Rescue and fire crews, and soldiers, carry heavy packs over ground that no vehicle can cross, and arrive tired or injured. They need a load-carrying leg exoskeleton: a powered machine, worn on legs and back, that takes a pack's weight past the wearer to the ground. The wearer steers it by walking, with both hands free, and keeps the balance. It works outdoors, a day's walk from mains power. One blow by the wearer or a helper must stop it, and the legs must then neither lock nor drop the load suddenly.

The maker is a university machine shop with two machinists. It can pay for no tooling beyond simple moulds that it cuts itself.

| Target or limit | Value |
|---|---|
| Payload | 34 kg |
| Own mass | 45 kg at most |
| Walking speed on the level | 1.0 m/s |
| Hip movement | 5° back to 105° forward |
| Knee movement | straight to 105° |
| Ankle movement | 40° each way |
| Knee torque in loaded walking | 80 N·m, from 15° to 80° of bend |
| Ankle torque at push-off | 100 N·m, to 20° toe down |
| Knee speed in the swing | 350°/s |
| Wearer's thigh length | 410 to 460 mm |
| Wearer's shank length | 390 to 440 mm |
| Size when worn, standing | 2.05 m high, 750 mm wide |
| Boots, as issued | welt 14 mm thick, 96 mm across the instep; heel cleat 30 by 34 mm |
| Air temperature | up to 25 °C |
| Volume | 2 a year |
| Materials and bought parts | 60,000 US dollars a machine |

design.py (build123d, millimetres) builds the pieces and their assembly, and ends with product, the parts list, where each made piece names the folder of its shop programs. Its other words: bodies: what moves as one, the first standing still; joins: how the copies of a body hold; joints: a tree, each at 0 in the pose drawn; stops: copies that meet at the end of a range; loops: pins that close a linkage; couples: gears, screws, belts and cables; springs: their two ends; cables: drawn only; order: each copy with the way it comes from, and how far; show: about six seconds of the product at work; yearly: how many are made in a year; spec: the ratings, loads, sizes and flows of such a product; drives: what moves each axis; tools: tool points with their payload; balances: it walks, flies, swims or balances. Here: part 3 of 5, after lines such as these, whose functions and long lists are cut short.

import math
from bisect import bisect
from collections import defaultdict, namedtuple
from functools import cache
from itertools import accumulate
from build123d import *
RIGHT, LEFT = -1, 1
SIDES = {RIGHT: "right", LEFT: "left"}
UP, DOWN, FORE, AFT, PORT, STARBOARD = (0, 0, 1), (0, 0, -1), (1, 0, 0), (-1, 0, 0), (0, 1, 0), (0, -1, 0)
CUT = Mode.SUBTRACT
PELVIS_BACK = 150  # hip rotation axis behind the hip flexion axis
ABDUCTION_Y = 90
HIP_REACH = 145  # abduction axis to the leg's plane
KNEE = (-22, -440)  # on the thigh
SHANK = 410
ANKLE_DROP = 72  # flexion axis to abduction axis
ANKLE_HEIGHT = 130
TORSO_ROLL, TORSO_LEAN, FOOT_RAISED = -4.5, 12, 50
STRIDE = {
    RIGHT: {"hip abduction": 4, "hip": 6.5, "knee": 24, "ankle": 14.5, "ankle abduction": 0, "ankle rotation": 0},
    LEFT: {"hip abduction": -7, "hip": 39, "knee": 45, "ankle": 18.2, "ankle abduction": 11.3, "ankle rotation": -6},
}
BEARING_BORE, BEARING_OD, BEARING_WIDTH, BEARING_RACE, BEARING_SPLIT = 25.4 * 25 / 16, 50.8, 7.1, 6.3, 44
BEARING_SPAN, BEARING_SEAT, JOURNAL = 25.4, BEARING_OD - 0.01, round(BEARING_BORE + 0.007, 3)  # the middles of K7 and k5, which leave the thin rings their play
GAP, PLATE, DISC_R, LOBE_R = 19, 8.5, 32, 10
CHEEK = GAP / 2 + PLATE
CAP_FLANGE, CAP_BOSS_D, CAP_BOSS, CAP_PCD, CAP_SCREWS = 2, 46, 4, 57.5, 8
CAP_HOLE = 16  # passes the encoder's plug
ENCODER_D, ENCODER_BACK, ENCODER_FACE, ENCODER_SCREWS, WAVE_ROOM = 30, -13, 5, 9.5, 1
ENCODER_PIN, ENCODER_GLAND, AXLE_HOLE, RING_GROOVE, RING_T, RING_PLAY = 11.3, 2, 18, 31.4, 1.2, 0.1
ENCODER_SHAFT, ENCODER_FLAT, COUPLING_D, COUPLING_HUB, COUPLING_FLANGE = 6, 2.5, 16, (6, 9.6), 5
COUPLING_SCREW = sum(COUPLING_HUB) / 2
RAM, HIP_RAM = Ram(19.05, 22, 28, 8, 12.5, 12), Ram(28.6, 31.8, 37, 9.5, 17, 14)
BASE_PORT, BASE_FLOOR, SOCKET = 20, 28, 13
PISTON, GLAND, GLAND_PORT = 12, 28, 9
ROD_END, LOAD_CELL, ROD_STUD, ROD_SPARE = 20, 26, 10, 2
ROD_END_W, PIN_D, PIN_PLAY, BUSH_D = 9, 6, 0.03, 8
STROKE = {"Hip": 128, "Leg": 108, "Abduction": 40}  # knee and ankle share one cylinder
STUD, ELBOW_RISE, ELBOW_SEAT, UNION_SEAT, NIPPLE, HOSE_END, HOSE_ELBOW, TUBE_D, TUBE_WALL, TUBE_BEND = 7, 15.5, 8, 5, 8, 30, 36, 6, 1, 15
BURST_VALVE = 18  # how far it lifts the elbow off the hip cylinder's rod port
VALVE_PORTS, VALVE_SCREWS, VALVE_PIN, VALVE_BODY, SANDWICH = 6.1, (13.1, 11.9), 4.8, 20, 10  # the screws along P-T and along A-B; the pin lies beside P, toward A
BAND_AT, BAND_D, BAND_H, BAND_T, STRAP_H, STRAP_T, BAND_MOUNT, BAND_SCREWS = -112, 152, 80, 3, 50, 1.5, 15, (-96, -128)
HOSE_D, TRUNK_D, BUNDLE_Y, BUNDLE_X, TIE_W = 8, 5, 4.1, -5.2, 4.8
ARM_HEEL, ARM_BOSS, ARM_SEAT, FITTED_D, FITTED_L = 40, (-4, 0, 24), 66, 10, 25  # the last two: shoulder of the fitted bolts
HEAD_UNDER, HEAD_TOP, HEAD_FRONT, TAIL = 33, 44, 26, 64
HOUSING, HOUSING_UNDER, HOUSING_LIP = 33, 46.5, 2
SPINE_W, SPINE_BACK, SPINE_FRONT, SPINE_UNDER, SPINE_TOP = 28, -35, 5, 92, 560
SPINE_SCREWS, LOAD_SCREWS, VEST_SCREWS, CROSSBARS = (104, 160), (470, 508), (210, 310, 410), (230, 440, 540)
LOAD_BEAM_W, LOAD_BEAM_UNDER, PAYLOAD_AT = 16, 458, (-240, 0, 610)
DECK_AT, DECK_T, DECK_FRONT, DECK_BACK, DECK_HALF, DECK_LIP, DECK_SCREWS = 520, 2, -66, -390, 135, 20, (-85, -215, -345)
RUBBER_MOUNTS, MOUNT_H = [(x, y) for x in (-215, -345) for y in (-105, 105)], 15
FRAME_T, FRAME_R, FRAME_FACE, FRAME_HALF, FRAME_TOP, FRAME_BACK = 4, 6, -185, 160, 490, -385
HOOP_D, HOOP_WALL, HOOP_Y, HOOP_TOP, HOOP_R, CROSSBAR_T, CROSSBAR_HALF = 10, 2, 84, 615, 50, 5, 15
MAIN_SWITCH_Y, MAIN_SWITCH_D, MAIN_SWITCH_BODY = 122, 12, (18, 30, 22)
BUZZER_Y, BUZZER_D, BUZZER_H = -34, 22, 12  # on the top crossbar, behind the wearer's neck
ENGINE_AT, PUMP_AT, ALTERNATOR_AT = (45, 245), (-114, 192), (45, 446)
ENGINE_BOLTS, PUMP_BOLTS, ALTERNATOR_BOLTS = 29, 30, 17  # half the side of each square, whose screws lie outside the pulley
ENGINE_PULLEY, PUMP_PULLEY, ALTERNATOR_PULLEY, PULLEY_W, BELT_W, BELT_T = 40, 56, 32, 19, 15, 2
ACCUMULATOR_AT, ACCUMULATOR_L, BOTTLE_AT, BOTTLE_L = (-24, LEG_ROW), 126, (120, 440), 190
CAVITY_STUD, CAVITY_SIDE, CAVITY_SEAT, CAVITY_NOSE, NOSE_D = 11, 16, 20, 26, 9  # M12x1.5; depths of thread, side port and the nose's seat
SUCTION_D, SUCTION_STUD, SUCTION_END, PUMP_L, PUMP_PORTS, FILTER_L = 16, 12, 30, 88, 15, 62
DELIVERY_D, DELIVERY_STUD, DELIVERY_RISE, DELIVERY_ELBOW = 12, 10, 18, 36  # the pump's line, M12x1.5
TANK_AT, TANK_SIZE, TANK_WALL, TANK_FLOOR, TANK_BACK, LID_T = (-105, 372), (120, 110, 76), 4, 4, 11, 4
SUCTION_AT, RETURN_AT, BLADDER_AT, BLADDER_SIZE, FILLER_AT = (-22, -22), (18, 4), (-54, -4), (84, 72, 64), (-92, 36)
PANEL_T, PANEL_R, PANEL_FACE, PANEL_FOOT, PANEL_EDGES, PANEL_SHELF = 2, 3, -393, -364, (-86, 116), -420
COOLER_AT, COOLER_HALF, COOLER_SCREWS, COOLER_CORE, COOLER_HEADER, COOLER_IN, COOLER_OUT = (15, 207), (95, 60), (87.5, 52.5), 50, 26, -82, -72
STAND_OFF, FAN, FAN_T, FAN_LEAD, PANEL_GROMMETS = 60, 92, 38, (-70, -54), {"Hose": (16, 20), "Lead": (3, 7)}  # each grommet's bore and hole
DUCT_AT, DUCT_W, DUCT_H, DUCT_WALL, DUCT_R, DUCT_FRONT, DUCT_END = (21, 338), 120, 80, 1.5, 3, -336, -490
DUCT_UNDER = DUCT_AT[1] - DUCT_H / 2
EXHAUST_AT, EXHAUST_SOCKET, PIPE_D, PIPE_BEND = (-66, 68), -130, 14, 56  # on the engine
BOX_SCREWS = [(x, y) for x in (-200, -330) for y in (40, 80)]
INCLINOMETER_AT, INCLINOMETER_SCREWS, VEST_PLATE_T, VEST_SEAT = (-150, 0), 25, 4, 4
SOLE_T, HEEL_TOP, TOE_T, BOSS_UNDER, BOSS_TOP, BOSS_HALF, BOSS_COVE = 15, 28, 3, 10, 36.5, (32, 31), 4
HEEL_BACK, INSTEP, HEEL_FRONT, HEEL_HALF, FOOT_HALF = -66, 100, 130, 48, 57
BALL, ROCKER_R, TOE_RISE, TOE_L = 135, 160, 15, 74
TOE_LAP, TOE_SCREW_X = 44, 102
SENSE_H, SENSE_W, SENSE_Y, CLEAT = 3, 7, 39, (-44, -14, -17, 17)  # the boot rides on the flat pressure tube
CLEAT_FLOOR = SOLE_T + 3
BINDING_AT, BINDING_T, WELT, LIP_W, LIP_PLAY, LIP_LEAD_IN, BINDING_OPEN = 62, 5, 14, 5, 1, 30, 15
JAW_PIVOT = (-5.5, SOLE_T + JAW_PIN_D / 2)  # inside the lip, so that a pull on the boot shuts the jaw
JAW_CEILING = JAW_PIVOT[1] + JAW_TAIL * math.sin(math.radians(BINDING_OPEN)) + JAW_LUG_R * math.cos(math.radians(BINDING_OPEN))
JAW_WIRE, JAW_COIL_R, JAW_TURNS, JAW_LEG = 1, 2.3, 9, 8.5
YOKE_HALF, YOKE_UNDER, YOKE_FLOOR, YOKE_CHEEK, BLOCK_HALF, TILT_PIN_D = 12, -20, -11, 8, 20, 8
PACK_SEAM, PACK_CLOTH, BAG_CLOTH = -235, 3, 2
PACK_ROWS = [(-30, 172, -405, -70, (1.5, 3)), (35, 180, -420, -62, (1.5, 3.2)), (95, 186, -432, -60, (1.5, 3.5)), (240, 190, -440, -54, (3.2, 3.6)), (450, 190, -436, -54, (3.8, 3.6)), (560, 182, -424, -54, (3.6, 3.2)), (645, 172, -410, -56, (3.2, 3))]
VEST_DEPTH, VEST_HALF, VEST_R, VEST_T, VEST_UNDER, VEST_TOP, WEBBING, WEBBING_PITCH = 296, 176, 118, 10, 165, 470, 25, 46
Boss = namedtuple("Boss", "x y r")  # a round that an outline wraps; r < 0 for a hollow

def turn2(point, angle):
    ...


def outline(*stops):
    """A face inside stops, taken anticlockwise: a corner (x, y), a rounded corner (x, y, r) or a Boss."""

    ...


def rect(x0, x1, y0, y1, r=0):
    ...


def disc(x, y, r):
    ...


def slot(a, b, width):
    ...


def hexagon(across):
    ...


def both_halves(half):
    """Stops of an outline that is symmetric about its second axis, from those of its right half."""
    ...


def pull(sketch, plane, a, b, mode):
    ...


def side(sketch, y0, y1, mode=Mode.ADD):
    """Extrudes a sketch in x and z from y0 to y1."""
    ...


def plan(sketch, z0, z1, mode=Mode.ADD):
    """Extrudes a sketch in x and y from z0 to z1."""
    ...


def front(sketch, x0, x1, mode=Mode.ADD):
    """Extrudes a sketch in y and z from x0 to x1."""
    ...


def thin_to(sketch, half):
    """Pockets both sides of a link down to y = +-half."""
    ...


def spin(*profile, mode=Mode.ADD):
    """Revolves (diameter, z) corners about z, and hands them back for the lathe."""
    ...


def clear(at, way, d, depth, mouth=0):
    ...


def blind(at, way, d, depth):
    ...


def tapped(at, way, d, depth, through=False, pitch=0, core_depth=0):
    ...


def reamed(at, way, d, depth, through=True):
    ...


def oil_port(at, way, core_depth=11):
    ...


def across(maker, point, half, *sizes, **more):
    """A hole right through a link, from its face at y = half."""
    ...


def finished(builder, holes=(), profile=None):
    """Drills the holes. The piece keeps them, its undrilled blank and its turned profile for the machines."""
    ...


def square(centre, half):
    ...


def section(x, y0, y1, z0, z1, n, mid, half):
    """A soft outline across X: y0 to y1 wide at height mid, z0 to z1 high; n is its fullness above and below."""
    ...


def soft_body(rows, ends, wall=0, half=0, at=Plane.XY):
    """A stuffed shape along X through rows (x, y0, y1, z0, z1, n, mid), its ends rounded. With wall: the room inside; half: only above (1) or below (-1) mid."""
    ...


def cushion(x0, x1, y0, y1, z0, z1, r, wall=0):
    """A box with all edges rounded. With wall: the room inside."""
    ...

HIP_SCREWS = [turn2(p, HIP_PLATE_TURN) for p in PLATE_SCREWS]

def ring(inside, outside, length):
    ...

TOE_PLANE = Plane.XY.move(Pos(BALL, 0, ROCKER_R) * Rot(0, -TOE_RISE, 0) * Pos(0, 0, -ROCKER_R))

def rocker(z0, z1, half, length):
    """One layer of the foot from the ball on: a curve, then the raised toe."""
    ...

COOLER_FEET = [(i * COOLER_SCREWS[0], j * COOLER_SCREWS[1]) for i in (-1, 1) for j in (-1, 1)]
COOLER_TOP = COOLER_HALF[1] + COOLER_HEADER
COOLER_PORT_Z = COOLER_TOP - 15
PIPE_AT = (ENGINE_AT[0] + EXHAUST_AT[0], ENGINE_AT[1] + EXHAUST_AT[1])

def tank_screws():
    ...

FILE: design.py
def make_reservoir_lid():
    length, width, _ = TANK_SIZE
    with BuildPart() as lid:
        plan(rect(-length, 0, -width / 2, width / 2, 4), 0, LID_T)
        return finished(lid, [clear((*p, LID_T), DOWN, 4.5, LID_T) for p in tank_screws()] + [tapped((*p, LID_T), DOWN, 12, LID_T, through=True, pitch=1) for p in (BLADDER_AT, FILLER_AT)])


# ---------------------------------------------------------------- bought: standard parts

HEADS = {  # head diameter, height and key
    "ISO4762": {3: (5.5, 3, 2.5), 4: (7, 4, 3), 5: (8.5, 5, 4), 6: (10, 6, 5), 8: (13, 8, 6)},
    "ISO7380": {2.5: (4.7, 1.4, 1.5), 3: (5.7, 1.65, 2), 4: (7.6, 2.2, 2.5), 5: (9.5, 2.75, 3), 6: (10.5, 3.3, 4)},
    "ISO10642": {4: (8.96, 2.48, 2.5), 5: (11.2, 3.1, 3), 10: (22.4, 6.2, 6)},
}
WASHERS = {4: (4.3, 9, 0.8), 6: (6.4, 12, 1.6)}  # bore, outside and thickness
STANDARD = {"Cap screw": "ISO4762", "Button screw": "ISO7380", "Sunk screw": "ISO10642", "Set screw": "ISO4026", "Lock nut": "ISO10511", "Dowel": "ISO2338", "Washer": "ISO7089", "Insert": "INSERT"}


def make_screw(standard, d, length):
    head, height, key = HEADS[standard][d]
    shapes = {"ISO4762": [(d, 0), (head, 0), (head, 0.9 * height), (0.9 * head, height)], "ISO7380": [(d, 0), (head, 0), (head, 0.2 * height), (0.82 * head, 0.65 * height), (0.5 * head, height)], "ISO10642": [(d, -height), (head, 0)]}
    top = shapes[standard][-1][1]
    with BuildPart() as screw:
        spin((0, -length), (0.8 * d, -length), (d, 0.1 * d - length), *shapes[standard], (0, top))
        plan(hexagon(key), top - 0.55 * height, top, CUT)
    return screw.part


def make_set_screw(d, length):
    with BuildPart() as screw:
        spin((0, -length), (0.6 * d, -length), (d, 0.2 * d - length), (d, 0), (0, 0))
        plan(hexagon(d / 2), -d / 2, 0, CUT)
    return screw.part


def make_lock_nut(d):
    flats, body, height = {4: (7, 3.2, 5), 5: (8, 4.7, 6.2), 6: (10, 5.2, 7)}[d]
    with BuildPart() as nut:
        plan(hexagon(flats), 0, body)
        spin((0, body), (0.94 * flats, body), (0.8 * flats, height), (0, height))
        plan(disc(0, 0, d / 2), 0, height, CUT)
    return nut.part


def make_dowel(d, length):
    with BuildPart() as dowel:
        spin((0, 0), (d - 0.6, 0), (d, 0.5), (d, length - 0.5), (d - 0.6, length), (0, length))
    return dowel.part


def make_swivel_stop():
    return make_dowel(5.03, 16)


def make_pelvis_stop():
    return make_dowel(6.03, 20)


def make_fitted_bolt():
    with BuildPart() as bolt:
        spin((0, -FITTED_L - 13), (6.8, -FITTED_L - 13), (8, -FITTED_L - 12.4), (8, -FITTED_L), (FITTED_D - 0.02, -FITTED_L), (FITTED_D - 0.02, 0), (16, 0), (16, 6.4), (14.8, 7), (0, 7))
        plan(hexagon(5), 3, 7, CUT)
    return bolt.part


def make_washer(d):
    bore, outside, thickness = WASHERS[d]
    with BuildPart() as washer:
        spin((bore, 0), (outside, 0), (outside, thickness), (bore, thickness))
    return washer.part


def make_insert(d, length):
    with BuildPart() as insert:
        spin((d, -length), (d + 1, -length), (d + 1, 0), (d, 0))
    return insert.part


def make_bearing_inner_ring():
    with BuildPart() as race:
        spin((BEARING_BORE, -BEARING_WIDTH / 2), (BEARING_SPLIT, -BEARING_WIDTH / 2), (BEARING_SPLIT, BEARING_WIDTH / 2), (BEARING_BORE, BEARING_WIDTH / 2))
    return race.part


def make_bearing_outer_ring():
    half, seal = BEARING_RACE / 2, BEARING_SPLIT + 3
    with BuildPart() as race:
        spin((BEARING_SPLIT + 0.1, 0.3 - half), (seal, 0.3 - half), (seal, -half), (BEARING_OD, -half), (BEARING_OD, half), (seal, half), (seal, half - 0.3), (BEARING_SPLIT + 0.1, half - 0.3))
    return race.part


def bush(bore, outside, length, flange=0, thickness=0):
    """From z = 0 down; a flange stands above."""
    with BuildPart() as sleeve:
        spin((bore, -length), (outside, -length), (outside, 0), *([(flange, 0), (flange, thickness)] if flange else []), (bore, thickness))
    return sleeve.part


def make_eye_bush():
    return bush(PIN_D + 0.02, BUSH_D + 0.02, 18)


def make_tilt_bush():
    return bush(TILT_PIN_D + 0.02, 10.02, 10, 15, 1)


def make_swivel_washer():
    return bush(6.4, 42, 1.5)


def make_cloth_washer():
    return bush(4.3, 12, 1)


def make_vest_washer():
    return bush(6.4, 18, 1.6)


def make_wave_washer():
    """Under the encoder, and drawn 0.2 into it."""
    return ring(26, ENCODER_D - 0.2, WAVE_ROOM + 0.2)


def make_retaining_ring():
    """One flat turn without lugs: closed to the bore, it still passes the flange of the encoder's coupling."""
    with BuildPart() as clip:
        add(ring(RING_GROOVE - 4.8, RING_GROOVE, RING_T))
        plan(rect(0, RING_GROOVE, -2.5, 2.5), 0, RING_T, CUT)
    return clip.part


def jaw_coil():
    """The binding's spring, about its pin along x: the coil, and the tips of the legs that bear on the jaw and on the heel plate."""
    rise = math.degrees(math.asin((JAW_CEILING - JAW_PIVOT[1] - JAW_COIL_R - JAW_WIRE / 2 + 0.3) / JAW_LEG))
    pitch = 1.04 * JAW_WIRE
    length = pitch * (JAW_TURNS - rise / 360)
    coil = Plane((-length / 2, 0, 0), x_dir=UP, z_dir=FORE) * Edge.make_helix(pitch, length, JAW_COIL_R)
    return coil, coil @ 0 - (coil % 0) * JAW_LEG, coil @ 1 + (coil % 1) * JAW_LEG


def make_jaw_spring():
    coil, first, last = jaw_coil()
    with BuildPart() as spring:
        sweep(Plane(first, z_dir=coil % 0) * disc(0, 0, JAW_WIRE / 2), Wire([Edge.make_line(first, coil @ 0), coil, Edge.make_line(coil @ 1, last)]))
    return spring.part


# ---------------------------------------------------------------- bought: the cylinders' parts, along z from the base's pin


def barrel_socket(ram, floor, way):
    """Corners from the floor out: relief, fine thread, O-ring groove and lead-in."""
    steps = [(0.4, 0), (0.4, 2), (0, 2), (0, 8), (0.1, 8), (0.1, 9.5), (2.4, 9.5), (2.4, 11.5), (0.1, 11.5), (0.1, SOCKET - 0.4), (0.9, SOCKET)]
    return [(ram.barrel + d, floor + way * z) for d, z in steps]


def cylinder_base(ram, port):
    """port: the way that its oil port faces."""
    end = BASE_FLOOR + SOCKET
    with BuildPart() as base:
        spin((0, -LOBE_R), (ram.head, -LOBE_R), (ram.head, end - 0.6), (ram.head - 1.2, end), *barrel_socket(ram, BASE_FLOOR, 1)[::-1], (0, BASE_FLOOR))
        side(rect(-20, 20, -20, ram.neck) - outline(Boss(0, 0, LOBE_R), (LOBE_R, ram.neck + 1), (-LOBE_R, ram.neck + 1)), -20, 20, CUT)
        thin_to(rect(-20, 20, -20, ram.neck), (GAP - 0.2) / 2)
        pull(disc(0, 0, 7.5), Plane((0, 0, BASE_PORT), z_dir=port), ram.flat, ram.head, CUT)
        mouth = Vector(0, 0, BASE_PORT) + Vector(port) * ram.flat
        holes = [across(reamed, (0, 0), (GAP - 0.2) / 2, BUSH_D), oil_port(tuple(mouth), tuple(-Vector(port)), ram.flat + 1.5), blind((0, 0, BASE_FLOOR), DOWN, 5, 8)]
        return finished(base, holes)


def make_cylinder_base():
    return cylinder_base(RAM, PORT)


def make_knee_cylinder_base():
    return cylinder_base(RAM, FORE)


def make_hip_cylinder_base():
    return cylinder_base(HIP_RAM, PORT)


def cylinder_gland(ram):
    """From the barrel's end out; the port faces +y."""
    head, d = ram.head, ram.rod
    with BuildPart() as gland:
        spin(
            (head - 1.2, -SOCKET), (head, 0.6 - SOCKET), (head, GLAND - 1.5), (head - 3, GLAND), (d + 0.8, GLAND), (d, GLAND - 0.4), (d, GLAND - 4), (d + 2.4, GLAND - 4), (d + 2.4, GLAND - 6), (d, GLAND - 6),
            (d, 14), (d + 3, 14), (d + 3, 0), *barrel_socket(ram, 0, -1))
        side(disc(0, GLAND_PORT, 7.5), ram.flat, head, CUT)
        return finished(gland, [tapped((0, ram.flat, GLAND_PORT), STARBOARD, 8, ram.flat - d / 2 + 0.5, through=True, pitch=1)])


def make_cylinder_gland():
    return cylinder_gland(RAM)


def make_hip_cylinder_gland():
    return cylinder_gland(HIP_RAM)


def ram_of(kind):
    return HIP_RAM if kind == "Hip" else RAM


def barrel(kind):
    """Threaded at both ends."""
    length, (bore, d, *_) = STROKE[kind] + PISTON, ram_of(kind)
    with BuildPart() as tube:
        spin((bore + 0.6, 0), (d - 1, 0), (d, 0.5), (d, length - 0.5), (d - 1, length), (bore + 0.6, length), (bore, length - 0.3), (bore, 0.3))
        return tube.part


def rod_length(kind):
    """From the piston's face to the shoulder of the outer stud."""
    return STROKE[kind] + GLAND + ROD_SPARE


def rod(kind):
    """M6 at both ends."""
    length, d = rod_length(kind), ram_of(kind).rod - 0.04
    with BuildPart() as bar:
        spin((0, -10), (4.8, -10), (6, -9.4), (6, -2), (4.6, -2), (4.6, 0), (d - 0.8, 0), (d, 0.4), (d, length - 0.4), (d - 0.8, length), (4.6, length), (4.6, length + 2), (6, length + 2), (6, length + ROD_STUD - 0.6), (4.8, length + ROD_STUD), (0, length + ROD_STUD))
        return bar.part


def make_hip_barrel():
    return barrel("Hip")


def make_leg_barrel():
    return barrel("Leg")


def make_abduction_barrel():
    return barrel("Abduction")


def make_hip_rod():
    return rod("Hip")


def make_leg_rod():
    return rod("Leg")


def make_abduction_rod():
    return rod("Abduction")


def piston(ram):
    d, groove = ram.bore - 0.06, ram.bore - 2.4
    with BuildPart() as head:
        spin((0, -PISTON), (d - 1, -PISTON), (d, 0.5 - PISTON), (d, -7), (groove, -7), (groove, -5), (d, -5), (d, -0.5), (d - 1, 0), (0, 0))
        return finished(head, [tapped((0, 0, 0), DOWN, 6, PISTON, through=True)])


def make_piston():
    return piston(RAM)


def make_hip_piston():
    return piston(HIP_RAM)


def seal(inside):
    """A 1.5 cord, squeezed to 1.2 round that diameter"""
    with BuildPart() as cord:
        Torus(inside / 2 + 0.6, 0.75)
    return cord.part


def make_piston_seal():
    return seal(RAM.bore - 2.4)


def make_barrel_seal():
    return seal(RAM.barrel)


def make_rod_seal():
    return seal(RAM.rod)


def make_hip_piston_seal():
    return seal(HIP_RAM.bore - 2.4)


def make_hip_barrel_seal():
    return seal(HIP_RAM.barrel)


def make_hip_rod_seal():
    return seal(HIP_RAM.rod)


# ---------------------------------------------------------------- bought: sensors, valves and fittings


def make_encoder():
    with BuildPart() as body:
        spin((0, ENCODER_BACK), (ENCODER_D, ENCODER_BACK), (ENCODER_D, ENCODER_FACE), (ENCODER_SHAFT + 0.1, ENCODER_FACE), (ENCODER_SHAFT + 0.1, 0), (0, 0))
        plan(disc(0, 0, 3.5), ENCODER_BACK - ENCODER_GLAND, ENCODER_BACK)  # gland of its flying lead
        plan(disc(ENCODER_PIN, 0, 0.98), ENCODER_BACK - 4, ENCODER_BACK)  # clocks it in the axle
    return body.part


def make_encoder_shaft():
    with BuildPart() as shaft:
        plan(disc(0, 0, ENCODER_SHAFT / 2), 0, COUPLING_HUB[1])
        plan(rect(-ENCODER_SHAFT, ENCODER_SHAFT, ENCODER_FLAT, ENCODER_SHAFT), *COUPLING_HUB, CUT)
    return shaft.part


def make_encoder_coupling():
    """A hub with a set screw, three folds of bellows and a flange for the cap: run-out, play and end float stay out of the encoder's bearings."""
    (start, end), flange = COUPLING_HUB, CHEEK - COUPLING_FLANGE
    folds = [(d, end + (flange - end) * (k + j) / 7) for k in range(7) for d in [COUPLING_D if k % 2 else 11] for j in (0, 1)]
    with BuildPart() as coupling:
        spin((ENCODER_SHAFT, start), (COUPLING_D, start), (COUPLING_D, end), *folds, (24, flange), (24, CHEEK), (10.4, CHEEK), (10.4, end), (ENCODER_SHAFT, end))
        plan([disc(s * ENCODER_SCREWS, 0, 1.25) for s in (-1, 1)], flange, CHEEK, CUT)
        side(disc(0, COUPLING_SCREW, 1.25), 0, COUPLING_D / 2, CUT)
    return coupling.part


def make_rod_end():
    """About its pin; the M6 shank points to -z."""
    with BuildPart() as eye:
        side(outline(Boss(0, 0, 9), (-4, -13), (4, -13)), -3.4, 3.4)
        side(disc(0, 0, 5), -ROD_END_W / 2, ROD_END_W / 2)
        spin((0, -ROD_END - 9), (6, -ROD_END - 9), (6, -ROD_END), (8.6, -ROD_END), (8.6, -11), (0, -11))
        side(disc(0, 0, PIN_D / 2 + 0.01), -9, 9, CUT)
    return eye.part


def make_load_cell():
    with BuildPart() as cell:
        plan(hexagon(10), 0, 4)
        spin((0, 4), (13, 4), (14, 5), (14, LOAD_CELL - 5), (9, LOAD_CELL - 2), (9, LOAD_CELL), (0, LOAD_CELL))
        plan(disc(0, 0, 3), 0, 12, CUT)
        plan(disc(0, 0, 3), LOAD_CELL - 11, LOAD_CELL, CUT)
    return cell.part


def valve_seat(screw_depth, port_depth):
    plan([disc(i * VALVE_SCREWS[1], j * VALVE_SCREWS[0], 1.7) for i in (-1, 1) for j in (-1, 1)], 0, screw_depth, CUT)
    plan([disc(*turn2((VALVE_PORTS, 0), 90 * k), 1.5) for k in range(4)], 0, port_depth, CUT)
    plan(disc(-VALVE_PIN, VALVE_PORTS, 0.75), -2, 0)  # locating pin


def make_servo_valve():
    """On its face; the spool lies along x."""
    with BuildPart() as valve:
        plan(rect(-22, 22, -17, 17, 3), 0, VALVE_BODY)
        add(cushion(-20, 20, -8.5, 8.5, VALVE_BODY - 4, VALVE_BODY + 18, 3))
        plan(rect(-8, 8, -15, 15, 3), VALVE_BODY, VALVE_BODY + 16)
        front(disc(0, VALVE_BODY + 9, 3.5), 20, 22)  # gland of the torque motor's flying lead, which is plugged in at the module
        valve_seat(VALVE_BODY, 8)
    return valve.part


def make_sandwich_valve():
    """Between manifold and servo valve. A and B each have their own relief, their own bypass and a refill check, all to the return port T:
    a rod that is pushed in sends its surplus oil to the reservoir, and one that is pulled out draws from it."""
    with BuildPart() as valve:
        plan(rect(-22, 22, -17, 17, 3), 0, SANDWICH)
        valve_seat(SANDWICH, SANDWICH)
        plan(disc(-VALVE_PIN, VALVE_PORTS, 1), SANDWICH - 2.5, SANDWICH, CUT)  # for the servo valve's pin
    return valve.part


def stud_and_hexagon(height=4):
    plan(disc(0, 0, 4), -STUD, 0)
    plan(hexagon(11), 0, height)


def make_tube_union():
    with BuildPart() as union:
        stud_and_hexagon()
        plan(disc(0, 0, 4.5), 4, 7)
        plan(hexagon(11), 7, UNION_SEAT + 9)
        spin((0, -STUD), (4, -STUD), (4, UNION_SEAT), (TUBE_D, UNION_SEAT), (TUBE_D, 20), (0, 20), mode=CUT)
    return union.part


def elbow_body():
    stud_and_hexagon()
    plan(disc(0, 0, 4.5), 4, ELBOW_RISE - 5)
    add(cushion(-5.5, 5.5, -5.5, 5.5, ELBOW_RISE - 5.5, ELBOW_RISE + 5.5, 1.5))
    front(disc(0, ELBOW_RISE, 4.5), 5, 10)
    front(Pos(0, ELBOW_RISE) * hexagon(11), 10, ELBOW_SEAT + 10)


def elbow_bore(length):
    plan(disc(0, 0, 2), -STUD, ELBOW_RISE + 2.5, CUT)
    front(disc(0, ELBOW_RISE, 1.9), 0, length, CUT)


def make_tube_elbow():
    with BuildPart() as elbow:
        elbow_body()
        elbow_bore(ELBOW_SEAT)
        front(disc(0, ELBOW_RISE, TUBE_D / 2), ELBOW_SEAT, 20, CUT)
    return elbow.part


def ferrule(plane, start, end):
    pull(disc(0, 0, 4.8), plane, start, end, Mode.ADD)
    for k in range(3):
        pull(disc(0, 0, 5.6), plane, end - 5 * k - 3.5, end - 5 * k, Mode.ADD)


def make_hose_elbow():
    with BuildPart() as elbow:
        elbow_body()
        ferrule(Plane((0, 0, ELBOW_RISE), z_dir=FORE), ELBOW_SEAT + 10, HOSE_ELBOW)
        elbow_bore(HOSE_ELBOW)
    return elbow.part


def make_hose_end():
    with BuildPart() as end:
        stud_and_hexagon(12)
        ferrule(Plane.XY, 12, HOSE_END)
        plan(disc(0, 0, 2), -STUD, HOSE_END, CUT)
    return end.part


def make_nipple():
    with BuildPart() as nipple:
        stud_and_hexagon(NIPPLE)
        plan(disc(0, 0, 4), NIPPLE, NIPPLE + STUD)
        plan(disc(0, 0, 2), -STUD, NIPPLE + STUD, CUT)
    return nipple.part


def make_burst_valve():
    """Between the hip cylinder's rod port and its hose elbow. It shuts when oil rushes out, and its bleed then lets the pack down slowly."""
    with BuildPart() as valve:
        stud_and_hexagon()
        plan(disc(0, 0, 7), 4, BURST_VALVE)
        plan(disc(0, 0, 2), -STUD, BURST_VALVE, CUT)
        plan(disc(0, 0, 4), BURST_VALVE - STUD - 1.5, BURST_VALVE, CUT)
    return valve.part


def make_port_plug():
    with BuildPart() as plug:
        stud_and_hexagon()
    return plug.part


def make_accelerometers():
    with BuildPart() as housing:
        plan(rect(-24, 24, -12, 12, 3), 0, 4)
    return housing.part


def make_grommet():
    with BuildPart() as grommet:
        spin((5, -1), (CAP_HOLE + 2, -1), (CAP_HOLE + 2, 0), (CAP_HOLE, 0), (CAP_HOLE, CAP_BOSS), (CAP_HOLE + 3, CAP_BOSS), (CAP_HOLE + 2, CAP_BOSS + 1), (5, CAP_BOSS + 1))
    return grommet.part


def make_cable_tie():
    def round_bundle(grow):
        return outline(Boss(0, -BUNDLE_Y, HOSE_D / 2 + grow), Boss(0, BUNDLE_Y, HOSE_D / 2 + grow), Boss(BUNDLE_X, 0, TRUNK_D / 2 + grow))

    with BuildPart() as tie:
        plan(round_bundle(1) - round_bundle(0), -TIE_W / 2, TIE_W / 2)
        plan(rect(HOSE_D / 2, HOSE_D / 2 + 5, -3, 3, 1), -3.5, 3.5)  # head
    return tie.part


def make_foot_switch():
    with BuildPart() as switch:
        plan(rect(-6.8, 6.8, -19.8, 19.8, 1), 0, 5)
    return switch.part


def make_switch_ladder():
    with BuildPart() as block:
        plan(rect(-4.8, 4.8, -9.8, 9.8, 1), 0, 4.5)
    return block.part


def make_pressure_tube():
    """A flat loop from the heel to the ball of the foot. The boot stands on nothing else, so the wearer's weight goes through its oil."""

    def loop(grow):
        return outline((BALL - 12 + grow, -SENSE_Y - grow, 12 + grow), (BALL - 12 + grow, SENSE_Y + grow, 12 + grow), (20, SENSE_Y + grow), Boss(HEEL_BACK + 43, 0, 34 + grow), (20, -SENSE_Y - grow))

    with BuildPart() as tube:
        plan(loop(SENSE_W / 2) - loop(-SENSE_W / 2), 0, SENSE_H)
        front(disc(0, SENSE_H / 2, 1.4), HEEL_BACK + 9, HEEL_BACK - 3)
        front(disc(0, SENSE_H / 2, 5), HEEL_BACK - 3, HEEL_BACK - 20)  # transducer
    return tube.part


# ---------------------------------------------------------------- bought: the power unit, each unit about its mounting face


def make_engine():
    """Crankcase and clutch housing."""
    with BuildPart() as engine:
        front(rect(-38, 38, -38, 38, 9), -14, 0)
        front(disc(0, 0, 44), -45, -14)
        add(cushion(-150, -40, -55, 55, -50, 52, 12))
        front([disc(*p, 3) for p in square((0, 0), ENGINE_BOLTS)], -13, 0, CUT)
        front(disc(0, 0, 6.05), -20, 0, CUT)
    return engine.part


def make_engine_shroud():
    """With the air cleaner on its left and the muffler's guard on its right."""
    with BuildPart() as shroud:
        front(outline((-62, 52), (62, 52), (62, 75, 8), (40, 146, 15), (-40, 146, 15), (-52, 128, 8), (-86, 122, 10), (-86, 52, 8)), -150, -45)
        add(cushion(-135, -60, 88, 122, 25, 130, 12))
        front(disc(0, 0, 15).moved(Pos(72, 85)), -115, -80)
        front(rect(50, 95, 75, 95), -107, -88)
        front([rect(y, y + 4, 68, 122) for y in range(-32, 33, 9)] + [rect(-80, -50, z, z + 5) for z in range(84, 117, 10)], -150, -144, CUT)
        front(disc(*EXHAUST_AT, PIPE_D / 2 + 0.05), -150, EXHAUST_SOCKET, CUT)
    return shroud.part


def make_engine_governor():
    """The throttle's servo, on the carburettor; it reads the speed from the ignition's pickup."""
    with BuildPart() as servo:
        front(rect(64, 86, 100, 128, 2), -112, -84)
    return servo.part


def make_pipe_clip():
    """About the tail pipe; its boss reaches the duct's wall at -y."""
    reach = PIPE_AT[0] - DUCT_AT[0] + DUCT_W / 2 - DUCT_WALL
    with BuildPart() as clip:
        front(disc(0, 0, PIPE_D / 2 + 1.5), -7, 7)
        side(disc(0, 0, 5), -reach, 0)
        front(disc(0, 0, PIPE_D / 2), -7, 7, CUT)
        side(disc(0, 0, 2.5), -reach, 8 - reach, CUT)
    return clip.part


def make_engine_starter():
    with BuildPart() as starter:
        front(rect(-54, 54, -50, 52, 18), -158, -150)
        front(disc(0, 0, 46), -176, -158)
        front(disc(0, 0, 34), -183, -176)
        front(outline(Boss(40, 14, 8), Boss(76, 22, 6)), -174, -160)
        front(slot((66, 44), (88, 2), 13), -176, -159)
    return starter.part


def make_fuel_tank():
    with BuildPart() as tank:
        front(outline((-55, -50), (-84, -34, 10), (-84, -70, 12), (-50, -92, 15), (66, -92, 15), (112, -52, 10), (88, -26, 8), (55, -50)), -155, -50)
        pull(disc(0, 0, 17), Plane((-110, 98, -41), z_dir=(0, 1, 1)), 0, 20, Mode.ADD)  # filler cap
    return tank.part


def flatted_shaft(d, inside, length):
    with BuildPart() as shaft:
        front(disc(0, 0, (d - 0.02) / 2), -inside, length)
        front(rect(-d, d, d / 2 - 1, d), FRAME_T + 1, length, CUT)
    return shaft.part


def make_engine_shaft():
    return flatted_shaft(12, 20, 14 + 2 * PULLEY_W)


def make_pump():
    with BuildPart() as pump:
        front(rect(-PUMP_BOLTS - 7, PUMP_BOLTS + 7, -PUMP_BOLTS - 7, PUMP_BOLTS + 7, 7), -14, 0)
        front(disc(0, 0, 29), -PUMP_L, -14)
        front([disc(*p, 3) for p in square((0, 0), PUMP_BOLTS)], -13, 0, CUT)
        front(disc(0, 0, 5.05), -20, 0, CUT)
        front([disc(-PUMP_PORTS, 0, SUCTION_D / 2), disc(PUMP_PORTS, 0, DELIVERY_D / 2)], -PUMP_L, 14 - PUMP_L, CUT)
    return pump.part


def make_suction_end():
    with BuildPart() as end:
        spin((0, -SUCTION_STUD), (SUCTION_D, -SUCTION_STUD), (SUCTION_D, 0), (19, 0), (19, SUCTION_END), (0, SUCTION_END))
        plan(hexagon(21), 0, 7)
        plan(disc(0, 0, 6), -SUCTION_STUD, SUCTION_END, CUT)
    return end.part


def delivery_stud():
    plan(disc(0, 0, DELIVERY_D / 2), -DELIVERY_STUD, 0)
    plan(hexagon(17), 0, 5)


def make_oil_filter():
    with BuildPart() as housing:
        delivery_stud()
        spin((0, 5), (22, 5), (25, 8), (25, FILTER_L - 3), (22, FILTER_L), (0, FILTER_L))
        spin((0, -DELIVERY_STUD), (7.5, -DELIVERY_STUD), (7.5, FILTER_L - 13), (DELIVERY_D, FILTER_L - 13), (DELIVERY_D, FILTER_L), (0, FILTER_L), mode=CUT)
    return housing.part


def make_delivery_elbow():
    with BuildPart() as elbow:
        delivery_stud()
        add(cushion(-7, 7, -7, 7, 3, DELIVERY_RISE + 7, 1.5))
        front(disc(0, DELIVERY_RISE, 7), 5, DELIVERY_ELBOW)
        plan(disc(0, 0, 3.75), -DELIVERY_STUD, DELIVERY_RISE + 4, CUT)
        front(disc(0, DELIVERY_RISE, 3.5), 0, DELIVERY_ELBOW, CUT)
    return elbow.part


def make_pressure_switch():
    with BuildPart() as switch:
        stud_and_hexagon(6)
        spin((0, 6), (18, 6), (18, 24), (10, 26), (10, 30), (0, 30))
    return switch.part


def make_temperature_switch():
    return make_pressure_switch()


def make_pump_shaft():
    return flatted_shaft(10, 20, 14 + PULLEY_W)


def make_alternator():
    with BuildPart() as alternator:
        front(rect(-22, 22, -22, 22, 5), -10, 0)
        front(disc(0, 0, 28), -78, -10)
        front([disc(*p, 2) for p in square((0, 0), ALTERNATOR_BOLTS)], -10, 0, CUT)
        front(disc(0, 0, 4.05), -20, 0, CUT)
    return alternator.part


def make_alternator_shaft():
    return flatted_shaft(8, 20, 14 + 2 * PULLEY_W)


def belt(at, d):
    """Round the engine's pulley, at the origin, and another."""
    other = (at[0] - ENGINE_AT[0], at[1] - ENGINE_AT[1])
    with BuildPart() as loop:
        front(outline(Boss(0, 0, ENGINE_PULLEY / 2 + BELT_T), Boss(*other, d / 2 + BELT_T)), -BELT_W / 2, BELT_W / 2)
        front(outline(Boss(0, 0, ENGINE_PULLEY / 2), Boss(*other, d / 2)), -BELT_W, BELT_W, CUT)
    return loop.part


def make_pump_belt():
    return belt(PUMP_AT, PUMP_PULLEY)


def make_alternator_belt():
    return belt(ALTERNATOR_AT, ALTERNATOR_PULLEY)


def cartridge(*body, nose=False):
    """Screws into an M12 port. A valve's nose carries its own seal, and reaches past the cavity's side port."""
    land = NOSE_D - 0.04
    tip = [(5, -CAVITY_NOSE), (land, -CAVITY_NOSE), (land, -CAVITY_SEAT), (7, -CAVITY_SEAT), (7, -CAVITY_STUD)] if nose else [(5, -CAVITY_STUD)]
    with BuildPart() as unit:
        plan(hexagon(17) - disc(0, 0, 3), 0, 8)
        spin(*tip, (12, -CAVITY_STUD), (12, 0), (14, 0), (14, 8), *body, (0, body[-1][1]), (0, 6), (5, 6))
    return unit.part


def make_accumulator():
    """The gas side's port is in its far end."""
    with BuildPart() as unit:
        add(cartridge((36, 10), (54, 22), (54, 112), (36, ACCUMULATOR_L - 2), (16, ACCUMULATOR_L)))
        plan(disc(0, 0, 4), ACCUMULATOR_L - 10, ACCUMULATOR_L, CUT)
    return unit.part


def make_gas_bottle():
    """On a boss in its base; the port is in its neck."""
    with BuildPart() as bottle:
        stops = [(4, 0), (16, 0), (16, 4), (38, 8, 20), (38, BOTTLE_L - 12, 24), (11, BOTTLE_L - 6), (11, BOTTLE_L), (4, BOTTLE_L), (4, BOTTLE_L - 10), (0, BOTTLE_L - 10), (0, 14), (4, 14)]
        revolve(Plane.XZ * outline(*stops), Axis.Z)
    return bottle.part


def make_oil_cooler():
    """Two rows of tubes under a divided header. Its two fans lie between the stand-offs, draw outside air in round them, and blow it away behind."""
    (width, half), core, r = COOLER_HALF, COOLER_CORE, FAN / 2
    with BuildPart() as cooler:
        front(rect(-width, width, -half, COOLER_TOP, 3), -core, 0)
        front([rect(y - 3, y + 3, -r, r) for y in range(-85, 86, 10)], -core, 0, CUT)  # ways of the air between the tubes, without their fins
        front(rect(-FAN, FAN, -r, r, 5) - [disc(k * r, 0, r - 1.5) for k in (-1, 1)], 0, FAN_T)
        for y in (-r, r):
            front(disc(y, 0, 18), 3, FAN_T)
            front([rect(y - r + 1, y + r - 1, -2, 2), rect(y - 2, y + 2, -r, r)], FAN_T - 3, FAN_T)
            front([disc(y, 0, ring_r + 1) - disc(y, 0, ring_r - 1) for ring_r in (27, 36)], FAN_T - 2, FAN_T)  # finger guard
        front([disc(*p, 2) for p in COOLER_FEET], -10, 0, CUT)
        front(disc(COOLER_IN, COOLER_PORT_Z, SUCTION_D / 2), -14, 0, CUT)
        plan(disc(-core / 2, COOLER_OUT, SUCTION_D / 2), COOLER_TOP - 14, COOLER_TOP, CUT)
    return cooler.part


def make_cooler_post():
    """Its stud goes into the cooler."""
    with BuildPart() as post:
        plan(disc(0, 0, 2), -8, 0)
        plan(hexagon(8), 0, STAND_OFF)
        plan(disc(0, 0, 2), STAND_OFF - 12, STAND_OFF, CUT)
    return post.part


def panel_grommet(what):
    bore, hole = PANEL_GROMMETS[what]
    with BuildPart() as grommet:
        spin((bore, -1), (hole + 2, -1), (hole + 2, 0), (hole, 0), (hole, PANEL_T), (hole + 3, PANEL_T), (hole + 2, PANEL_T + 1), (bore, PANEL_T + 1))
    return grommet.part


def make_hose_grommet():
    return panel_grommet("Hose")


def make_lead_grommet():
    return panel_grommet("Lead")


def make_breather_bladder():
    """Hangs in the oil, and breathes through its neck as the rods and the accumulator take oil and give it back."""
    length, width, height = BLADDER_SIZE
    box = -length / 2, length / 2, -width / 2, width / 2, -height - 4, -4
    with BuildPart() as bladder:
        add(cushion(*box, 14))
        spin((0, -6), (20, -6), (20, 0), (12, 0), (12, LID_T + 2), (0, LID_T + 2))
        add(cushion(*box, 14, 1), mode=CUT)
        plan(disc(0, 0, 2), -7, LID_T + 2, CUT)
    return bladder.part


def make_unloading_valve():
    return cartridge((14, 12), (27, 12), (27, 52), (12, 52), (12, 58), nose=True)


def make_dump_valve():
    return make_unloading_valve()


def make_check_valve():
    return cartridge((12, 9), nose=True)


def make_relief_valve():
    return cartridge((16, 8), (16, 36), (8, 36), (8, 44), nose=True)


def make_filler_cap():
    return cartridge((28, 8), (28, 20), (24, 22))


def make_rubber_mount():
    with BuildPart() as mount:
        spin((0, 6.8), (6, 6.8), (6, 0), (25, 0), (23, MOUNT_H / 2), (25, MOUNT_H), (6, MOUNT_H), (6, MOUNT_H - 6.8), (0, MOUNT_H - 6.8))
    return mount.part


def hanging_box(s, height):
    """Under the shelf, on side s."""
    with BuildPart() as box:
        plan(rect(-340, -190, s * 18, s * 118, 6), -height, -4)
        plan([disc(x, s * y, 5) for x, y in BOX_SCREWS], -4, 0)
        plan([disc(x, s * y, 2) for x, y in BOX_SCREWS], -9, 0, CUT)
        front([rect(s * y - 7, s * y + 7, -30, -22) for y in (35, 57, 79, 101)], -190, -184)  # sockets
        side([rect(x, x + 4, -height, -8) for x in range(-328, -200, 10)], s * 115, s * 118, CUT)  # cooling ribs
    return box.part


def make_computer():
    return hanging_box(LEFT, 70)


def make_battery_unit():
    with BuildPart() as unit:
        add(hanging_box(RIGHT, 62))
        front(rect(-86, -72, -50, -42), -190, -184)  # for the main switch
        front(disc(-60, -40, 6) - disc(-60, -40, 3), -346, -340)  # charging socket, behind the pack's lowest vents
    return unit.part


def make_inclinometer():
    with BuildPart() as unit:
        plan(rect(-20, 20, -32, 32, 4), 0, 22)
        plan([disc(0, s * INCLINOMETER_SCREWS, 2) for s in (-1, 1)], 0, 9, CUT)
    return unit.part


def make_stop_button():
    with BuildPart() as button:
        spin((0, -24), (16, -24), (16, 0), (21, 0), (21, 5), (12, 5), (12, 10), (30, 10), (30, 15), (22, 19), (0, 20))
    return button.part

def make_button_nut():
    with BuildPart() as nut:
        plan(hexagon(19) - disc(0, 0, 8), 0, 4)
    return nut.part


def make_main_switch():
    """Its bush stands through the bar from behind; the lever is up, at on."""
    width, height, depth = MAIN_SWITCH_BODY
    with BuildPart() as switch:
        plan(rect(-height / 2, height / 2, -width / 2, width / 2, 2), -depth, 0)
        plan(disc(0, 0, MAIN_SWITCH_D / 2), 0, 11)
        pull(disc(0, 0, 2.5), Plane((0, 0, 8), z_dir=(0.2, 0, 1)), 0, 17, Mode.ADD)
    return switch.part


def make_buzzer():
    """Warns the wearer of hot oil."""
    with BuildPart() as buzzer:
        plan(disc(0, 0, BUZZER_D / 2), 0, BUZZER_H)
        plan(disc(0, 0, 2), BUZZER_H - 3, BUZZER_H, CUT)
    return buzzer.part


def make_switch_nut():
    with BuildPart() as nut:
        plan(hexagon(15) - disc(0, 0, MAIN_SWITCH_D / 2), 0, 3)
    return nut.part


# ---------------------------------------------------------------- bought: pack, bags, vest, belt and boots

STANDING = Plane((0, 0, 0), x_dir=UP, z_dir=FORE)
PACK_MOUTH = (-360, -140, -100, 100, 50)  # in its top, under the top bag
PACK_PADS = [(y, z) for z in CROSSBARS for y in (-60, 60)]


@cache
def pack_body(wall=0, half=0):
    return soft_body([(z, -w, w, back, fore, n, PACK_SEAM) for z, w, back, fore, n in PACK_ROWS], (45, 70), wall, half, STANDING)


def make_pack_front():
    """T-nuts in its pads take the crossbars' screws; the load beam comes in through a slit, and the hoses leave through its floor."""
    with BuildPart() as cloth:
        add(pack_body(0, 1))
        front([rect(y - 15, y + 15, z - 14, z + 14, 4) for y, z in PACK_PADS], -75, SPINE_BACK - CROSSBAR_T)
        add(pack_body(PACK_CLOTH, 1), mode=CUT)
        front([disc(*p, 2.5) for p in PACK_PADS], -50, SPINE_BACK, CUT)
        front([rect(-46, 46, -60, 210, 10), rect(-LOAD_BEAM_W / 2 - 1, LOAD_BEAM_W / 2 + 1, LOAD_BEAM_UNDER - 1, DECK_AT + 1, 1)], -104, 0, CUT)
        plan([rect(-180, -120, s * 52, s * 104, 20) for s in (-1, 1)], -40, 20, CUT)
        plan(rect(*PACK_MOUTH), HOOP_TOP, 700, CUT)
    return cloth.part


def make_pack_back():
    """The engine's blower draws air in low, past computer and battery, and sends it out by the duct. A collar round the oil cooler's window lies on the rear panel."""
    (y, z), (width, half) = COOLER_AT, COOLER_HALF

    def window(grow):
        return rect(y - width - 2 - grow, y + width + 2 + grow, z - half - 2 - grow, DUCT_UNDER + 1 + grow, 3 + grow)

    duct = rect(DUCT_AT[0] - DUCT_W / 2 - 8, DUCT_AT[0] + DUCT_W / 2 + 8, DUCT_UNDER - 12, DUCT_UNDER + DUCT_H + 8, 8)
    with BuildPart() as collar:
        front(window(PACK_CLOTH), -480, PANEL_FACE)
        add(pack_body(PACK_CLOTH / 2), mode=Mode.INTERSECT)
    with BuildPart() as cloth:
        add(pack_body(0, -1))
        add(pack_body(PACK_CLOTH, -1), mode=CUT)
        add(collar.part)
        front([rect(-90, 90, z, z + 14, 6) for z in range(20, 112, 26)], -480, -380, CUT)
        front([window(0), duct, rect(TANK_AT[0] + RETURN_AT[0] - 8, y, DUCT_UNDER + DUCT_H - 20, DUCT_UNDER + DUCT_H + 12, 12)], -480, -380, CUT)  # the last for the cooled oil's hose
        front(rect(120, 156, 226, 290, 12), -480, -370, CUT)  # for the starter's grip
        front(rect(PANEL_EDGES[0] - 1, PANEL_EDGES[1] + 1, DUCT_UNDER - PANEL_T - PANEL_R, DUCT_UNDER + 1), PANEL_SHELF - 1, PANEL_FACE, CUT)
        plan([rect(-330, -262, s * 92, s * 150, 20) for s in (-1, 1)], -40, 10, CUT)  # way out for each leg's hoses
        plan(rect(*PACK_MOUTH), HOOP_TOP, 700, CUT)
    return cloth.part


def make_top_bag():
    """The pack's lid: it is open below, so that the load stands in it on the deck. It has three straps, a piped seam and a snap at each end, and a D-ring."""
    back, fore, under, top, half = -462, -122, 585, 818, 136
    middle, n = (under + top) / 2, (2.1, 2.7)
    lying = Plane((0, 0, 0), x_dir=PORT, z_dir=UP)
    rows = [(y, -fore, -back, under, top, n, middle) for y in (-half, 0, half)]
    with BuildPart() as bag:
        add(soft_body(rows, (42, 42), at=lying))
        extrude([Face(lying * section(y, -fore - 2, -back + 2, under - 2, top + 2, n, middle, 0)) for y in (-90, -19, 52)], amount=38, dir=PORT)
        extrude([Face(lying * section(y, -fore + 7, -back - 7, under + 7, top - 7, n, middle, 0)) for y in (-half + 12, half - 15)], amount=3, dir=PORT)
        side(disc(-178, 688, 7), -half - 3, half + 3)
        plan(rect(fore - 22, fore + 10, 96, 121), 680, 683)
        plan(rect(fore + 7, fore + 28, 93, 124, 8) - rect(fore + 9.5, fore + 25.5, 95.5, 121.5, 5.5), 680.3, 682.7)
        add(soft_body(rows, (42, 42), BAG_CLOTH, at=lying), mode=CUT)
        add(pack_body(), mode=CUT)
    return bag.part


def flap_pouch(s):
    """Its flap has a bound edge, a seam and two snaps; it hangs by two straps."""
    back, fore, under, top, out = -402, -116, 250, 540, 272

    def flap(inset):
        return outline((back - 10, top + 20), (back - 10, 330 + inset, 40), (fore - 35 - inset, 338 + inset, 40 - inset), (fore - 5 - inset, top + 20))

    with BuildPart() as trim:
        add(cushion(back - 7.5, fore + 7.5, s * 130, s * (out + 9.5), under, top + 7.5, 55))
        side(list((flap(0) - flap(12) + rect(back + 10, fore - 30, 414, 417)).faces()), s * 226, s * 300, Mode.INTERSECT)
        add(cushion(back, fore, s * 120, s * out, under, top, 52), mode=CUT)
    with BuildPart() as pouch:
        for wall, mode in ((0, Mode.ADD), (BAG_CLOTH, CUT)):
            add(cushion(back - 6, fore + 6, s * 130, s * (out + 8), under, top + 6, 54, wall), mode=mode)
        side(flap(0), s * 100, s * 300, Mode.INTERSECT)
        add(cushion(back, fore, s * 120, s * out, under, top, 52))
        add(trim.part)
        for y in (188, 216):  # piped seams of the gusset
            side(rect(back - 2, fore + 2, under - 2, top + 2, 54), s * y, s * (y + 4))
        front(rect(s * 194, s * 214, 452, 500, 3), fore - 30, fore + 2)  # tab
        side([disc(x, 364, 7) for x in (-335, -225)], s * out, s * (out + 12))
        for x in (back + 40, fore - 50):
            front(slot((s * 212, top - 6), (s * 140, top + 45), 3), x, x + 25)
        add(cushion(back, fore, s * 120, s * out, under, top, 52, BAG_CLOTH), mode=CUT)
        add(pack_body(), mode=CUT)
    return pouch.part


def make_right_flap_pouch():
    return flap_pouch(RIGHT)


def make_left_flap_pouch():
    return flap_pouch(LEFT)


def strap_pouch(s):
    back, fore, under, top, out = -410, -228, -20, 222, 264
    with BuildPart() as pouch:
        add(cushion(back, fore, s * 140, s * out, under, top, 24))
        add(cushion(back - 3, fore + 3, s * 136, s * (out + 3), 140, top + 3, 26))  # lid
        for x, end in ((-380, 10), (-330, 85), (-277, 10)):
            front(rect(s * 150, s * (out + 6), end, top + 6, 28), x - 10, x + 10)
        side([rect(x - 15, x + 15, 48, 68, 3) - rect(x - 11, x + 11, 52, 64) for x in (-380, -277)], s * (out - 2), s * (out + 10))  # buckles
        side([disc(x, 20, 6) for x in (-380, -277)], s * out, s * (out + 9))  # snaps in the straps' ends
        for y in (200, 236):  # piped seams
            side(rect(back - 2, fore + 2, under - 2, top, 26), s * y, s * (y + 4))
        front(rect(s * 204, s * 236, 22, 47), fore - 5, fore + 1.5)  # loop
        side(rect(back + 22, fore - 22, 18, 42), s * (out - 2), s * (out + 2))
        add(cushion(back, fore, s * 140, s * out, under, top, 24, BAG_CLOTH), mode=CUT)
        add(pack_body(), mode=CUT)
    return pouch.part


def make_right_strap_pouch():
    return strap_pouch(RIGHT)


def make_left_strap_pouch():
    return strap_pouch(LEFT)


def make_rear_pouch():
    with BuildPart() as pouch:
        add(cushion(-562, -400, -112, 112, 388, 505, 35))
        add(cushion(-567, -397, -117, 117, 425, 509, 38))  # lid
        side(rect(-520, -496, 404, 440, 3) - rect(-516, -500, 408, 420), -120, 120)  # a clip at each end
        add(cushion(-562, -400, -112, 112, 388, 505, 35, BAG_CLOTH), mode=CUT)
        add(pack_body(), mode=CUT)
    return pouch.part


def vest_plan(grow):
    return rect(-VEST_DEPTH / 2 - grow, VEST_DEPTH / 2 + grow, -VEST_HALF - grow, VEST_HALF + grow, VEST_R + grow)


CHEST_PAD, CHEST_HALF, SIDE_HALF = 14, 124, 92


def make_vest():
    """About the wearer's chest: a shell with arm holes, a padded front panel and two shoulder straps."""
    with BuildPart() as vest:
        plan(vest_plan(CHEST_PAD), VEST_UNDER - 22, VEST_TOP - 4)
        front(outline(*both_halves([(CHEST_HALF, VEST_UNDER - 22, 20), (CHEST_HALF, 350, 30), (84, VEST_TOP - 4, 15)])), 0, 200, Mode.INTERSECT)
        plan(vest_plan(0), VEST_UNDER, VEST_TOP)
        side(rect(-SIDE_HALF - 8, SIDE_HALF + 8, 345, 600, 60), -200, 200, CUT)
        plan(vest_plan(-VEST_T), 0, VEST_TOP, CUT)
        arch = outline((143, 440), (138, 484, 60), (85, 552, 90), (-75, 556, 90), (-140, 484, 60), (-143, 440), (-118, 440), (-119, 478, 50), (-66, 540, 78), (76, 536, 78), (117, 478, 50), (118, 440))
        for s in (-1, 1):
            side(arch, s * 72, s * 128)
            front(disc(s * 100, 468, 6), 125, 144)  # snap
        add(cushion(-VEST_DEPTH / 2 + 1, -VEST_DEPTH / 2 + VEST_T + 8, -50, 50, VEST_UNDER + 12, VEST_TOP - 20, 7))  # pad along the backbone, deep in which the screws lie
        front([disc(0, z, 10) for z in VEST_SCREWS], VEST_SEAT - VEST_DEPTH / 2, 0, CUT)
        front([disc(0, z, 3.3) for z in VEST_SCREWS], -VEST_DEPTH, 0, CUT)
    return vest.part


def webbing(grow, window):
    with BuildPart() as strip:
        plan((vest_plan(grow + 2) - vest_plan(grow)) & window, 0, WEBBING)
    return strip.part


def make_chest_webbing():
    return webbing(CHEST_PAD, rect(0, 200, 4 - CHEST_HALF, CHEST_HALF - 4))


def make_collar_webbing():
    return webbing(CHEST_PAD, rect(0, 200, -88, 88))


def make_side_webbing():
    return webbing(0, rect(-200, 200, CHEST_HALF + 3, 200))


def make_chest_snap():
    with BuildPart() as snap:
        spin((0, 0), (13, 0), (13, 1.5), (9, 3), (0, 3.4))
    return snap.part


def make_waist_belt():
    """From the pelvis forward."""
    depth, half = 252, 182
    with BuildPart() as belt_:
        plan(rect(0, depth, -half, half, 112) - rect(10, depth - 10, 10 - half, half - 10, 102), -40, HOUSING_UNDER - 0.5)
        front(rect(-36, 36, -26, 32, 6), depth - 2, depth + 12)  # buckle
        front([rect(-26, -12, -16, 22, 3), rect(12, 26, -16, 22, 3)], depth + 4, depth + 12, CUT)
        front([disc(s * 30, (HEAD_UNDER + HEAD_TOP) / 2, 2.25) for s in (-1, 1)], 0, 10, CUT)
    return belt_.part


def on_strap(half, height):
    """A strip that lies on the band's strap, at +y."""
    inside = BAND_D / 2 + STRAP_T
    with BuildPart() as strip:
        plan((disc(0, 0, inside + STRAP_T) - disc(0, 0, inside)) & rect(-half, half, 0, BAND_D), -height / 2, height / 2)
    return strip.part


def make_band_tab():
    """Closes the shank band."""
    return on_strap(45, STRAP_H)


def make_band_keeper():
    return on_strap(10, STRAP_H + 8)


def make_boot():
    """Left and right alike"""
    welt, full = HEEL_TOP + WELT, (2.6, 2.6)
    lasts = [(-63, 30, 112, 0), (-35, 37, 116, 0), (10, 39, 118, 0), (50, 41, 112, 0), (85, 42, 94, 0), (120, 46, 82, 0), (155, 47, 77, 1), (183, 44, 78, 7), (208, 33, 77, 14)]
    with BuildPart() as boot:
        add(soft_body([(x, -w, w, welt - 5 + rise, top, full, welt - 5 + rise) for x, w, top, rise in lasts], (20, 22)))
        plan(outline((INSTEP, -HEEL_HALF), (BALL, -51), (BALL, 51), (INSTEP, HEEL_HALF), (20, HEEL_HALF), Boss(HEEL_BACK + 43, 0, 43), (20, -HEEL_HALF)), HEEL_TOP, welt)
        rocker(HEEL_TOP, welt, 51, TOE_L - 12)
        plan(slot((-24, 0), (22, 0), 68), 70, 121)  # collar
        for k in range(4):
            add(Plane((66 + 13 * k, 0, 102 - 6.2 * k), z_dir=PORT) * Solid.make_cylinder(5, 32, Plane((0, 0, -16))))  # laces
            side(disc(66 + 13 * k, 102 - 6.2 * k, 3), -18.5, 18.5)  # eyelets
        plan([rect(x, x + 9, k * 45, k * 60) for x in (-20, 112, 130) for k in (-1, 1)], HEEL_TOP, HEEL_TOP + 5, CUT)  # notches between the tread's lugs
        pull([rect(x, x + 9, k * y, k * 60) for x, y in ((14, 44), (36, 34)) for k in (-1, 1)], TOE_PLANE, HEEL_TOP, HEEL_TOP + 5, CUT)
        plan(slot((-24, 0), (22, 0), 58), welt + 4, 130, CUT)
        add(cushion(0, 180, -27, 27, welt + 8, 68, 8), mode=CUT)
        plan(offset(rect(*CLEAT, 6), -0.2, mode=Mode.PRIVATE).face(), CLEAT_FLOOR - 1, HEEL_TOP)  # cleat
        plan(rect(TOE_SCREW_X - 6, TOE_SCREW_X + 6, -33, 33), HEEL_TOP, HEEL_TOP + 3, CUT)  # a groove of the tread takes the toe plate's screws
    return boot.part


# ---------------------------------------------------------------- where each copy sits, on which body, and how it gets there

PLACES, BODIES = defaultdict(list), defaultdict(list, torso=[])
ORDER, JOINS, JOINTS, LOOPS, STOPS, DRIVES, SPRINGS, COUPLES, CABLES = ([] for _ in range(9))


def spot(frame, at=(0, 0, 0), way=UP, x=None):
    """A place in a frame, with its z along way."""
    return frame * Plane(at, x_dir=x, z_dir=way).location


def point(frame, *at):
    return list((frame * Pos(*at)).position)


def heading(frame, way):
    return list(((frame * Pos(*way)).position - frame.position).normalized())


def place(piece, body, location):
    PLACES[piece].append(location)
    BODIES[body].append(name := f"{piece}-{len(PLACES[piece])}")
    return name


def put(steps, names, frame, way, travel):
    steps.append({"put": names, "from": heading(frame, way), "travel": travel})


def way_out(frame, *stretches):
    """A path from a piece's place outward; each stretch is a way in the frame and a length."""
    return [[round(length * v, 3) for v in heading(frame, way)] for way, length in stretches]


def fit(steps, piece, body, where, way=UP, travel=60, join=None):
    """Places one copy or a list of them, each coming from way in its own frame; join is (other copy, kind)."""
    several = isinstance(where, list)
    names = [place(piece, body, location) for location in (where if several else [where])]
    put(steps, names, where[0] if several else where, way, travel)
    JOINS.extend([name, *join] for name in names if join)
    return names if several else names[0]


def screws(steps, piece, body, frame, points, way, travel=70):
    return fit(steps, piece, body, [spot(frame, p, way) for p in points], travel=travel)


def group(name):
    ORDER.append({"group": name, "steps": (steps := [])})
    return steps


def bench_group(name):
    """A group that goes into the one last begun, and so is built before it."""
    ORDER.insert(-1, {"group": name, "steps": (steps := [])})
    return steps


def hinge(name, on, moves, frame, axis, limits=None, now=0, **more):
    JOINTS.append({"name": name, "type": "hinge", "on": on, "moves": moves, "at": point(frame, 0, 0, 0), "axis": heading(frame, axis), **({"range": [round(v - now, 2) for v in limits]} if limits else {}), **more})


def at2(p, y=0):
    return p[0], y, p[1]


def stance(torso, s):
    """The frames of one leg's links."""
    angle = STRIDE[s]
    abduction = torso * Pos(0, s * ABDUCTION_Y, 0) * Rot(s * angle["hip abduction"], 0, 0)
    hip = abduction * Pos(0, s * HIP_REACH, 0)
    thigh = hip * Rot(0, -angle["hip"], 0)
    shank = thigh * Pos(*at2(KNEE)) * Rot(0, angle["knee"], 0)
    ankle = shank * Pos(0, 0, -SHANK) * Rot(0, -angle["ankle"], 0)
    yoke = ankle * Pos(0, 0, -ANKLE_DROP) * Rot(s * angle["ankle abduction"], 0, 0)
    foot = yoke * Rot(0, 0, s * angle["ankle rotation"]) * Pos(0, 0, ANKLE_DROP - ANKLE_HEIGHT)
    bracket = abduction * Pos(-PELVIS_BACK, 0, 0) * Rot(0, 0, s * 90)
    return {"bracket": bracket, "hip": hip, "thigh": thigh, "shank": shank, "ankle": ankle, "yoke": yoke, "foot": foot}


LEANING = Rot(TORSO_ROLL, TORSO_LEAN, 0)
TORSO = Pos(0, 0, 0.3 - stance(LEANING, LEFT)["foot"].position.Z) * LEANING
BACK = TORSO * Pos(-PELVIS_BACK, 0, 0)
PELVIS = BACK * Rot(0, 0, 90)
LEG = {s: stance(TORSO, s) for s in SIDES}
AXLE, CYLINDER, CELL, MANIFOLD, MODULE = {}, {}, {}, {}, {}  # their frames, for the encoders, hoses and leads


def fit_bearing(steps, frame, inner_body, outer_body, shaft):
    names = [place("Bearing inner ring", inner_body, frame), place("Bearing outer ring", outer_body, frame)]
    put(steps, names, frame, UP, 60)
    JOINS.append([names[0], shaft, "press"])
    return names[1]


def fit_bearings(steps, frame, out, axle, eye_body, plate_body):
    """On an axle's journals; out is the side of the encoder's cap. Gives the outer rings by side."""
    AXLE[eye_body, plate_body] = spot(frame, way=(0, out, 0), x=FORE)
    return {k: fit_bearing(steps, spot(frame, (0, k * BEARING_SPAN / 2, 0), (0, k, 0)), eye_body, plate_body, axle) for k in (-1, 1)}


def fit_axle(steps, frame, out, link, eye_body, plate_body):
    axle = fit(steps, "Joint axle", eye_body, spot(frame, way=(0, out, 0), x=FORE), join=(link, "press"))
    return fit_bearings(steps, frame, out, axle, eye_body, plate_body)


def fit_plate(piece, body, frame, k):
    seat = frame * Pos(0, k * (GAP + PLATE) / 2, 0)
    if piece == "Hip plate":  # which is turned over about its line of symmetry
        return fit(ORDER, piece, body, seat * Location((0, 0, 0), at2(HIP_SCREWS[1]), 180 * (k < 0)), PORT, 70)
    return fit(ORDER, piece, body, seat, (0, k, 0), 70)
